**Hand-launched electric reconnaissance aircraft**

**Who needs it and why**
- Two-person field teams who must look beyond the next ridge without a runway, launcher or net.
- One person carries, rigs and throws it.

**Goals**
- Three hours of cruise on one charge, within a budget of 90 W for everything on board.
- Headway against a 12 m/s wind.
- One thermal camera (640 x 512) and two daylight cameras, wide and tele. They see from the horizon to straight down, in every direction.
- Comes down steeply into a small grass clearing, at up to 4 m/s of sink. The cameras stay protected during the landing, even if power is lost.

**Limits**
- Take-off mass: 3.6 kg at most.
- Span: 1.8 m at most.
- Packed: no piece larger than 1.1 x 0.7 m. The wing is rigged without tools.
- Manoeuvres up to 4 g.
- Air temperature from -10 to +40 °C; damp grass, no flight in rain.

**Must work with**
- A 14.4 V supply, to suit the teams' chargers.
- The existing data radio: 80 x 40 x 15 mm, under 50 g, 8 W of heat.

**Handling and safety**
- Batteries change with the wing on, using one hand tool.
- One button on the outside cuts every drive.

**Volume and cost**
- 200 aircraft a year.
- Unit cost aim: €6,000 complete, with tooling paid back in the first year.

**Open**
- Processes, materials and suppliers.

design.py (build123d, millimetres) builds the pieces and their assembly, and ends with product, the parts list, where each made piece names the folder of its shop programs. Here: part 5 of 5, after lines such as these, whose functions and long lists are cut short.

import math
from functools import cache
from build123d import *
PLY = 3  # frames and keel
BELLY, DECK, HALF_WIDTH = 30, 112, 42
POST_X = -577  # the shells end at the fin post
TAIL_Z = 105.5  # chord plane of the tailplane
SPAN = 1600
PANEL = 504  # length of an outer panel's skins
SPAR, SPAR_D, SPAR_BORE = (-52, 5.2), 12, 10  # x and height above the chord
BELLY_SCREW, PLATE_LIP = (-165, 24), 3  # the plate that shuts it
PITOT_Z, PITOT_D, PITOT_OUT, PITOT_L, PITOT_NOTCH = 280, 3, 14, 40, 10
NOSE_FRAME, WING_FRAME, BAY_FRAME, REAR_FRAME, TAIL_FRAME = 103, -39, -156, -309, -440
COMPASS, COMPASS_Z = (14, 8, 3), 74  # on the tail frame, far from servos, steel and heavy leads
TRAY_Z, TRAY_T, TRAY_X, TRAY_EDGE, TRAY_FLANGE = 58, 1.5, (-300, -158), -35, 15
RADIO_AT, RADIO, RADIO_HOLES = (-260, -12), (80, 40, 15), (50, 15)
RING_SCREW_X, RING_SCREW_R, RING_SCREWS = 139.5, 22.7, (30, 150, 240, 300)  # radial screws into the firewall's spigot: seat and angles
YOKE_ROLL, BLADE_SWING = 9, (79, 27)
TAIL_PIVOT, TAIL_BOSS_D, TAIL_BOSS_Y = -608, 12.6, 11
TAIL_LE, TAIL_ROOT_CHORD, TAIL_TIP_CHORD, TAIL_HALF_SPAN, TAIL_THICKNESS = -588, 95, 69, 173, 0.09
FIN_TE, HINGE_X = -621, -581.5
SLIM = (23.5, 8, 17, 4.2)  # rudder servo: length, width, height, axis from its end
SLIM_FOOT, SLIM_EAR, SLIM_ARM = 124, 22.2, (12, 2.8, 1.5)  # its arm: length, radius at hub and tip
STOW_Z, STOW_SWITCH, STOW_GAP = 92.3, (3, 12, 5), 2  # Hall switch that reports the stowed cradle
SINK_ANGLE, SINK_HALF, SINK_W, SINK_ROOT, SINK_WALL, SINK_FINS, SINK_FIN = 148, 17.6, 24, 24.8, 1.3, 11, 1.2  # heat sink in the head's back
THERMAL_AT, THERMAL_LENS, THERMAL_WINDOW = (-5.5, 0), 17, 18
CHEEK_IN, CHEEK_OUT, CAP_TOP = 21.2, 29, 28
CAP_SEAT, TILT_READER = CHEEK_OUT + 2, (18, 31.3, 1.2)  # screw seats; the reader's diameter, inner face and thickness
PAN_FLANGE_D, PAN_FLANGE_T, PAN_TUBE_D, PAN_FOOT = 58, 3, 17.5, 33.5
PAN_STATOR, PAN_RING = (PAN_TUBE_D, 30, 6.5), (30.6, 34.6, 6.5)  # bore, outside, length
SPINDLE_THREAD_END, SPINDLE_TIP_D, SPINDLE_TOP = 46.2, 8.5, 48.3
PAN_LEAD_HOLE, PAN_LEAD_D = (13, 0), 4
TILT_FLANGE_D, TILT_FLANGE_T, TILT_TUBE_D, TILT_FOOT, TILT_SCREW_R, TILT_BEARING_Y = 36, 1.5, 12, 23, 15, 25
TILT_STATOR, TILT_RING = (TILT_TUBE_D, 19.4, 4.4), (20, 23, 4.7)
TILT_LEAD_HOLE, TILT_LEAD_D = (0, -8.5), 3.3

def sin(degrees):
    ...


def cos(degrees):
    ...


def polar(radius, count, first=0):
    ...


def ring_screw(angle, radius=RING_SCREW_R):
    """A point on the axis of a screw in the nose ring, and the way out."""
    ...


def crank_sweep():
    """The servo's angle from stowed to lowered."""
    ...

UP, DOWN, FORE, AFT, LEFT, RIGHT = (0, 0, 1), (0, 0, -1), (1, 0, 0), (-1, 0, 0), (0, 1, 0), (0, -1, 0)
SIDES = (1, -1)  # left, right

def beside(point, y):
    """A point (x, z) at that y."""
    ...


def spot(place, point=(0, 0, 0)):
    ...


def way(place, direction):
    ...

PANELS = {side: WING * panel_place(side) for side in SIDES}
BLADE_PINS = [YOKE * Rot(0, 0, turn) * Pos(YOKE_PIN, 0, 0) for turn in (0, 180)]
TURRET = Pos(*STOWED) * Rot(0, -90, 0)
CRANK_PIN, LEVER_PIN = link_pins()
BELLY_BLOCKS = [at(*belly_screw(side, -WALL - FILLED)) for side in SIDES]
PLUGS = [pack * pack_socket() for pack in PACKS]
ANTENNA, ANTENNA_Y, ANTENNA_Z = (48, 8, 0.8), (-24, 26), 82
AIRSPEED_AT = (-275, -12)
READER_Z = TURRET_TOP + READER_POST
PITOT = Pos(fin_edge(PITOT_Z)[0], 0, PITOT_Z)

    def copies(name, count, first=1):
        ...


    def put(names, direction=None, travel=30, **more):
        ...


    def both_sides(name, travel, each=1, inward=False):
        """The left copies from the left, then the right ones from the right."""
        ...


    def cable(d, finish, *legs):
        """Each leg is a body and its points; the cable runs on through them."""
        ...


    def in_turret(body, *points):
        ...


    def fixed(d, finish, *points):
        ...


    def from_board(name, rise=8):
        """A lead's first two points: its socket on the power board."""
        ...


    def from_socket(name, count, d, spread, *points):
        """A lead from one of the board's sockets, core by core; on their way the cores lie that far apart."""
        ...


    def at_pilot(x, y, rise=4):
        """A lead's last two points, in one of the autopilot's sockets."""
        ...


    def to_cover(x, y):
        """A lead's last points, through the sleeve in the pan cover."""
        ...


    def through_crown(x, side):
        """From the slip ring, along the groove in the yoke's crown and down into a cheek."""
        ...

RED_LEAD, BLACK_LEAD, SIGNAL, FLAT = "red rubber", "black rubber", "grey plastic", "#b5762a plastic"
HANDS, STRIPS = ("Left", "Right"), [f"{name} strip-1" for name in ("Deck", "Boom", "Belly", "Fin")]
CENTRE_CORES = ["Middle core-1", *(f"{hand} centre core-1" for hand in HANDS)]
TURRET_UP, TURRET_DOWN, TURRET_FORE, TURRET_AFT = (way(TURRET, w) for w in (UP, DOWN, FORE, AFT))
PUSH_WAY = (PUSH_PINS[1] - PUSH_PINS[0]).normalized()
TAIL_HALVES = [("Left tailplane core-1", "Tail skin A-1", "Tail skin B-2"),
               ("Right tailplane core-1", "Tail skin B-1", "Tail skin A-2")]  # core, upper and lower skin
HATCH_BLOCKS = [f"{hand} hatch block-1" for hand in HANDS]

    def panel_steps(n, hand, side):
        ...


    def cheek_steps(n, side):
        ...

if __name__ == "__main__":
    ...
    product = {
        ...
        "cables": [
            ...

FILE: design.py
            *(fixed(0.9, finish, (POST_X + 2, 0, SLIM_FOOT + z), (HINGE_X + SLIM[3], 0, SLIM_FOOT + z)) for z, finish in ((3, SIGNAL), (4, RED_LEAD), (5, BLACK_LEAD))),
            *from_socket("radio", 2, 1.2, (1, 1, 0), (-193, -19, 81), (-200, -34, 76), (-202, -38, 66), (-202, -38, 58), (-205, -31, 50),
                         (RADIO_AT[0] + RADIO[0] / 2, -27, 50)),
            fixed(1.5, SIGNAL, (-226, RADIO_AT[1] - RADIO[1] / 2, 50), (-232, -37.4, 57), (-238, -37.4, 73), (-244, -35, 81), *at_pilot(0, -16)),
            *(fixed(1.2, BLACK_LEAD, (RADIO_AT[0] - RADIO[0] / 2 - 4, y, 51), (-310, y, 51), (-317, (y + to) / 2, 56), (-315, to, 64),
                    (REAR_FRAME - ANTENNA[2], to, 70)) for y, to in zip((-18, -2), ANTENNA_Y)),
            fixed(2, SIGNAL, (-264, -11, DECK - 8), (-265, -12, 92), *at_pilot(-16, 2)),
            fixed(1.2, SIGNAL, (AIRSPEED_AT[0], -17, TRAY_Z + TRAY_T + 7), (-276, -18, 75), (-272, -20, 80), *at_pilot(-16, -6, 2)),
            fixed(1.2, SIGNAL, (TAIL_FRAME + PLY + COMPASS[2], 0, COMPASS_Z), (-400, 0, 73), (-340, -2, 71), (-307.5, -2, 71), (-285, -3, 77), (-273, -5, 81),
                  *at_pilot(-16, 8, 3)),
            fixed(3, "clear", (AIRSPEED_AT[0] - 10, AIRSPEED_AT[1] + 2.5, TRAY_Z + TRAY_T + 4.5), (-300, -10.5, 66.5), (-307.5, -9, 71), (-370, -9, 79),
                  (-438.5, -9, 86), (-485, -7, 94), (-507, -4.2, 106),
                  (-513, -2.8, 117), (-518, 0, 140), (-542, 0, 235), (-551, 0, 268), spot(PITOT, (PITOT_OUT - PITOT_L, 0, 0))),
            fixed(1.2, SIGNAL, (-139, STOW_SWITCH[1] / 2, STOW_Z), (-141, 19, 94), (-154.5, 27, 99), (-168, 18, 101), (-185, 7, 97), (-220, -2, 93), (-243, 0, 88),
                  *at_pilot(1, 16)),
            *(cable(1.2, finish, ("airframe", *(p + Vector(side, 0, 0) for p in from_board("turret")),
                                  *((x + side * 0.7, y - side * 0.5, z)
                                    for x, y, z in ((-181, -19, 81), (-185, -34, 76), (-186, -38, 66), (-185, -38, 58), (-172, -26, 48), (-154.5, -18, 47), (-145, -15, 47)))),
                    in_turret("cradle", (-17 - side, -9, 64), (-12 - side, -3.5, 61.5), *to_cover(-0.7 * side, -1.3)))
                    for side, finish in zip(SIDES, (BLACK_LEAD, RED_LEAD))),
            cable(2, SIGNAL, ("airframe", (RADIO_AT[0] + RADIO[0] / 2, -14, 48), (-180, -12, 46), (-154.5, -10, 46), (-145, -6, 46)),
                  in_turret("cradle", (-19, -1, 65), (-12.5, 1, 62.5), *to_cover(0, 1.2))),
            *(cable(0.6, finish, in_turret("cradle", (-8, y, READER_Z + 3.5), (-4, y, READER_Z + 4.5), (-1, y, READER_Z + 3.8), (0, y, SPINDLE_TOP + 3)))
              for y, finish in ((1.2, RED_LEAD), (0, SIGNAL), (-1.2, BLACK_LEAD))),
            *(cable(0.7, BLACK_LEAD, in_turret("cradle", *((PAN_LEAD_HOLE[0] + x, y, z) for z in (READER_Z, PAN_FOOT + PAN_STATOR[2] - 1.2))))
              for x, y in polar(1.1, 3, 30)),
            *(cable(0.6, BLACK_LEAD, in_turret("turret",
                *((x, y, TILT_LEAD_HOLE[1] + z + rise) for y, rise in ((TILT_READER[1] + 0.4, 0.9), (CHEEK_OUT, 0), (TILT_FOOT + TILT_STATOR[2] - 1, 0)))))
              for x, z in polar(0.8, 3, 90)),
            *(cable(0.3, FLAT, in_turret("turret", *through_crown(x, 1), (x, 30.5, 11), (x, TILT_READER[1], 7.5))) for x in (-0.9, 0.9)),
            *(cable(0.3, FLAT, in_turret("turret", *through_crown(x, -1), (x, -31.5, 9), (x, -32, 2)),
                    in_turret("head", (x, -30, 0), (x, -20, 0), (x, -17.8, 2.5), (x, -17.5, 11), (x, -14, 15))) for x in (-0.9, 0.9)),
            *(cable(0.3, FLAT, in_turret("head", *run)) for run in (
                [(-10, THERMAL_AT[0], 10.5), (-10, THERMAL_AT[0], 13)], [(-13.5, 8, 7), (-16.5, 8, 9), (-16.5, 8, 13), (-14.5, 8, 15)],
                [(2.5, 11, -7), (-14, 11, -6), (-18.5, 11, 2), (-18, 11, 12), (-14.5, 11, 15)])),
        ],
        # Cooling air enters by the firewall and the two chin vents and passes motor, speed controller and packs. Part of it leaves by the turret bay;
        # the rest goes through the bay frame's windows, over radio and tray, and out by six holes in the lee of the rear pad.
        # Service, with a ball-end key: packs, reserve battery, and behind the guard the motor, through the hatch on the rigged aircraft; the power board under its lid;
        # autopilot and tail servo under the spine cover; radio and retract servo over the belly plate; the turret through its bay.
        "order": [
            {"group": "head", "steps": [
                put("Head front-1"), *both_sides("Trunnion insert", 10, 4), put(copies("Head insert", 2), TURRET_AFT, 10),
                put(["Thermal window-1", *copies("Day window", 2)], TURRET_FORE, 10),
                put(["Thermal camera-1", "Tele camera-1", "Wide camera-1", "Video processor-1"], TURRET_AFT, 40),
                put("Processor pad-1", TURRET_UP, 10), put("Camera pad-1", TURRET_AFT, 10),
                {"group": "head rear", "steps": [put("Head rear-1"),
                                                 put("Head sink-1", path=[way(TURRET, (-4.5 * cos(SINK_ANGLE), 0, -4.5 * sin(SINK_ANGLE))), way(TURRET, (40, 0, 0))])]},
                put("@head rear", TURRET_AFT), put(copies("Head screw", 2), TURRET_AFT)]},
            {"group": "turret", "steps": [
                put("Turret yoke-1"), *both_sides("Cheek insert", 10, 3), *both_sides("Cap insert", 10, 2), put("Pan magnet ring-1", TURRET_UP),
                put("Pan spindle-1", TURRET_UP),
                put(copies("Spindle screw", 4), TURRET_DOWN, 70), put("@head", TURRET_DOWN, 70), *cheek_steps(1, 1), *cheek_steps(2, -1),
                put("Tilt encoder ring-1", LEFT, 10),
                {"group": "left cap", "steps": [put("Cheek cap-1"), put("Tilt driver-1", RIGHT, 10)]}, put("@left cap", LEFT, 10), put("Cheek cap-2", RIGHT, 10),
                *both_sides("Cap screw", 12, 2),
                {"group": "pan housing", "steps": [
                    put("Pan housing-1"), put(["Pan bearing outer-1", "Pan bearing inner-1"], TURRET_DOWN, 10),
                    put("Pan spacer-1", TURRET_UP, 10), put(["Pan bearing outer-2", "Pan bearing inner-2"], TURRET_UP, 10), put("Pan stator-1", TURRET_DOWN, 10),
                    put("Pan sleeve-1", TURRET_UP, 10)]},
                put("@pan housing", TURRET_UP), put("Pan shim-1", TURRET_UP, 10), put("Pan nut-1", TURRET_UP, 10), put("Pan encoder ring-1", TURRET_UP, 10),
                put(["Slip ring body-1", "Slip ring shaft-1"], TURRET_UP, 20),
                put(copies("Reader post", 2), TURRET_UP, 10), put("Pan driver-1", TURRET_UP, 10), put("Pan cover-1", TURRET_UP, 20),
                put("Cover sleeve-1", TURRET_UP, 10), put(copies("Reader screw", 2), TURRET_UP, 15),
                put(copies("Damper", 4), TURRET_UP, 10),
                put("Cradle-1", TURRET_UP), put(copies("Damper screw", 4), TURRET_UP), put("Stow magnet-1", TURRET_UP)]},
            {"group": "turret bay", "steps": [put("Bay rim-1"), *both_sides("Cradle bush", 8, inward=True), *both_sides("Cradle journal", 8, inward=True),
                                              put("@turret", UP, 80), *both_sides("Journal screw", 8, inward=True),
                                              *(put(name, RIGHT, 10) for name in ("Retract link-1", "Link sleeve-2", "Link screw-1")),
                                              put("Link nut-1", LEFT, 4)]},
            {"group": "tray", "steps": [put("Equipment tray-1"), put(copies("Standoff", 8), DOWN, 12), put("Radio-1", DOWN), put(copies("Radio screw", 4), UP),
                                        put("Airspeed sensor-1", UP)]},
            {"group": "rear saddle", "steps": [put("Rear saddle-1"), put([*copies("Saddle insert", 2), *copies("Spine insert", 4), *copies("Lid insert", 2)], UP, 10)]},
            {"group": "motor", "steps": [
                put("Nose ring-1"), put(copies("Guard insert", 4), AFT, 10), put("Firewall-1", FORE),
                *(put(f"Ring screw-{n}", ring_screw(angle)[1], 20) for n, angle in enumerate(RING_SCREWS, 1)),
                put(["Motor stator-1", "Motor bell-1"], AFT, 60), put(copies("Motor screw", 4), FORE, 20), put("Park magnet-1", AFT, 10)]},
            {"group": "guard", "steps": [put("Motor guard-1"), put("Park sensor-1", FORE, 10)]},
            {"group": "crank bracket", "steps": [put("Crank bracket-1"), put(copies("Servo insert", 2), RIGHT, 10), put("Stop insert-1", LEFT, 10)]},
            {"group": "battery bay", "steps": [
                put("Wing frame-1"), put("Front saddle-1", AFT),
                *(step for n, side in enumerate(SIDES, 1) for step in (put(f"Rim block-{n}", AFT), put(f"Rim insert-{n}", (0, side, 0), 10))),
                put("Battery tray-1", FORE), put("Battery cushion-1", FORE), put(copies("Tray bearer", 2), DOWN), put("Nose frame-1", FORE),
                put("Speed controller-1", FORE), put(HATCH_BLOCKS, AFT), put(copies("Hatch insert", 2), UP, 10),
                put("@motor", FORE, 60), put("@guard", path=[[-25, 0, 0], [0, 0, 90]]), put(copies("Guard screw", 4), AFT, 15),
                put("Battery strap-1", in_place="threaded")]},
            {"group": "frames", "steps": [
                put("Keel-1"), put("@tray", RIGHT, 60), put(copies("Tray washer", 3), LEFT, 5), put(copies("Tray bolt", 3), LEFT, 15),
                put(copies("Tray nut", 3), RIGHT, 4),
                put("Power board-1", UP, 50), put(copies("Board screw", 4), UP, 50), put("Autopilot-1", UP, 50), put(copies("Autopilot screw", 4), UP, 50),
                *(step for n in (1, 2) for step in ({"group": f"servo block {n}", "steps": [put(f"Servo block-{n}"), put(f"Servo insert-{n + 2}", RIGHT, 10)]},
                                                    put(f"@servo block {n}", LEFT, 10))),
                put(["Servo case-2", "Servo arm-1"], RIGHT, 70), put(copies("Servo bolt", 2, 3), RIGHT, 15),
                put("Bay frame-1", FORE), put("@crank bracket", LEFT), put("Stow bracket-1", FORE), put(["Stow switch-1", "Stow bumper-1"], FORE),
                put("Rear frame-1", AFT), put(copies("Antenna", 2), AFT), put("Belly strip-1", DOWN), put("Tail frame-1", UP), put("Compass-1", FORE, 10),
                put("@rear saddle", UP),
                put(copies("Rim block", 2, 3), DOWN, 15), *(put(f"Belly insert-{n}", way(place, UP), 10) for n, place in enumerate(BELLY_BLOCKS, 1)),
                put(["Servo case-1", "Crank arm-1"], DOWN), put(copies("Servo bolt", 2), RIGHT, 25), put("Stop screw-1", LEFT, 12),
                put("@turret bay", path=[[5, 0, 0], [0, 0, 8], beside((LEVER_PIN - CRANK_PIN).normalized() * 60, 0)]),
                put("Link sleeve-1", LEFT, 5), put("Crank screw-1", LEFT, 12),
                put("@battery bay", FORE, 40)]},
            {"group": "left shell", "steps": [put("Left shell-1"), put("Arming button-1", LEFT, 20), put("Button nut-1", RIGHT, 20),
                                              put(["Left sill-1", "Deck strip-1", "Boom strip-1", "Fin strip-1", "Reserve battery-1"], RIGHT, 50)]},
            put("@left shell"), put("@frames", RIGHT, 90),

            {"group": "pushrod", "steps": [
                put("Pushrod-1"), put("Link stud-1", -PUSH_WAY, 20), put("Link stud-2", PUSH_WAY, 20), put("Fork nut-1", -PUSH_WAY, 10),
                put("Fork nut-2", PUSH_WAY, 10), put("Fork-1", -PUSH_WAY, 10), put("Fork-2", PUSH_WAY, 10), put("Tail rocker-1", AFT, 15), put("Fork pin-2", RIGHT, 10)]},
            {"group": "tail block", "steps": [put("Tail block-1"), *both_sides("Tail bush", 10), put("@pushrod", FORE, 60), put("Tail rod-1", LEFT, 80),
                                              put("Rocker screw-1", DOWN, 15), put("Rudder connector-1", FORE, 25)]},
            put("@tail block", path=[[-12, 0, 0], PUSH_WAY * 350]), put("Fork pin-1", RIGHT, 45),
            {"group": "right shell", "steps": [put("Right shell-1"), put(["Right sill-1", "Power switch-1"], LEFT, 50)]},
            put("@right shell", RIGHT, 60), *both_sides("Rim screw", 15),
            put("Pitot fairing-1", FORE, 40), put("Pitot tube-1", FORE, 45), put("Chin skid-1", DOWN, 50),
            put("Belly plate-1", path=[[PLATE_LIP + 1, 0, -0.15], [0, 0, -30]]),
            *(put(f"Belly screw-{n}", way(place, UP), 15) for n, place in enumerate(BELLY_BLOCKS, 1)),
            put(["Front pad-1", "Rear pad-1"], DOWN),
            put(["Rudder servo case-1", "Rudder servo output-1"], path=[[0, 0, 20], [-60, 0, 0]]), put("Rudder servo screw-1", UP, 10),
            put("Rudder coupling-1", path=[[0, 0, 5], [-60, 0, 0]]), put("Coupling screw-1", UP, 15), put("Rudder-1", AFT, 50), put("Hinge pin-1", UP),
            put("Tongue pin-1", LEFT, 10),
            *(step for n, (hand, side, (core, upper, lower)) in enumerate(zip(HANDS, SIDES, TAIL_HALVES), 1) for step in (
                {"group": f"{hand} tailplane", "steps": [put(core), put(f"Tail spar-{n}", (0, -side, 0), TAIL_HALF_SPAN), put(lower, DOWN), put(upper, UP)]},
                put(f"@{hand} tailplane", (0, side, 0), 70), put(f"Tailplane screw-{n}", DOWN, 10))),
            {"group": "spine cover", "steps": [put("Spine cover-1"), put("Satellite receiver-1", DOWN)]}, put("@spine cover", UP),
            put(copies("Spine screw", 4), UP, 15),
            {"group": "service lid", "steps": [put("Service lid-1"), put("Service seal-1", DOWN, 10)]}, put("@service lid", UP), put(copies("Lid screw", 2), UP, 15),
            {"group": "centre panel", "steps": [
                put("Seat rib-1"), put(["Centre spar-1", "Centre rear spar-1"], RIGHT, 280), put("Seat rib-2", RIGHT, 280), *both_sides("Peg insert", 10),
                put("Left joint rib-1", LEFT), put("Right joint rib-1", RIGHT), put(CENTRE_CORES, UP), *both_sides("Alignment pin", 20),
                put("Centre lower skin-1", DOWN, 40), put("Centre upper skin-1", UP), put(copies("Latch pin", 2), UP, 15)]},
            put("@centre panel", UP, 40), put(copies("Wing washer", 2), UP, 10), put(copies("Wing screw", 2), UP), *both_sides("Peg screw", 20),
            *panel_steps(1, "Left", 1), *panel_steps(2, "Right", -1),
            put("Collet-1", FORE), put("Cone ring-1", FORE),
            {"group": "propeller", "steps": [
                put("Propeller yoke-1"),
                *(step for n, pin in enumerate(BLADE_PINS, 1)
                  for step in (put(f"Blade-{n}", way(pin, FORE)), put(f"Blade screw-{n}", way(pin, LEFT)), put(f"Blade nut-{n}", way(pin, RIGHT), 10)))]},
            put("@propeller", FORE), put("Propeller nut-1", FORE, 10),
            # The packs go in last, on the rigged aircraft: the rear one down through the hatch and aft under the wing, then the front one
            put("Battery-2", path=[[36, 0, 0], [0, 0, 100]]), put("Battery-1", UP, 100),
            *(put(f"Battery plug-{n}", path=[way(place, (8, 0, 0)), [0, 0, 20]]) for n, place in enumerate(PLUGS, 1)),
            put("Battery hatch-1", path=[[4, 0, 0.3], [0, 0, 30]]), put(copies("Hatch screw", 2), UP, 20),
        ],
        "show": [
            {"move": {"first blade fold": BLADE_SWING[0], "second blade fold": BLADE_SWING[1]}, "seconds": 0.5},
            {"move": {"propeller": 720, "tailplane": 12, "rudder": 25}, "seconds": 1},
            {"move": {"propeller": 1440, "tailplane": -10, "rudder": -25, "retract servo": crank_sweep()}, "seconds": 1.3},
            {"move": {"propeller": 2160, "tailplane": 0, "rudder": 0, "pan": 180, "tilt": 60}, "seconds": 1.2},
            {"move": {"propeller": 2880, "pan": 360, "tilt": 0}, "seconds": 1},
            {"move": {"retract servo": 0, "tailplane": 45, "first blade fold": BLADE_SWING[0] + 50, "second blade fold": BLADE_SWING[1] + 50}, "seconds": 1.2},
        ],
        "spec": {"size": [None, SPAN, None], "grams": 2900, "volts": 14.4, "watts": 90, "run_hours": 3,  # watts in cruise
                 # a tailplane at top speed, thrust at launch, and the pads' shares of a deep-stall landing, flared to 4 m/s of sink, that they stop at 45 g;
                 # an outer panel's lift at 4 g, which in flight the other panel balances
                 "loads": [{"on": "Outer spar-1", "newtons": 34, "way": UP, "at": spot(PANELS[1], beside(SPAR, 0.45 * PANEL))},
                           {"on": "Left tailplane core-1", "newtons": 5, "way": DOWN, "at": [TAIL_PIVOT, TAIL_HALF_SPAN / 2, TAIL_Z]},
                           {"on": "Propeller yoke-1", "newtons": 20, "way": FORE},
                           {"on": "Front pad-1", "newtons": 800, "way": UP}, {"on": "Rear pad-1", "newtons": 550, "way": UP}]},
    }
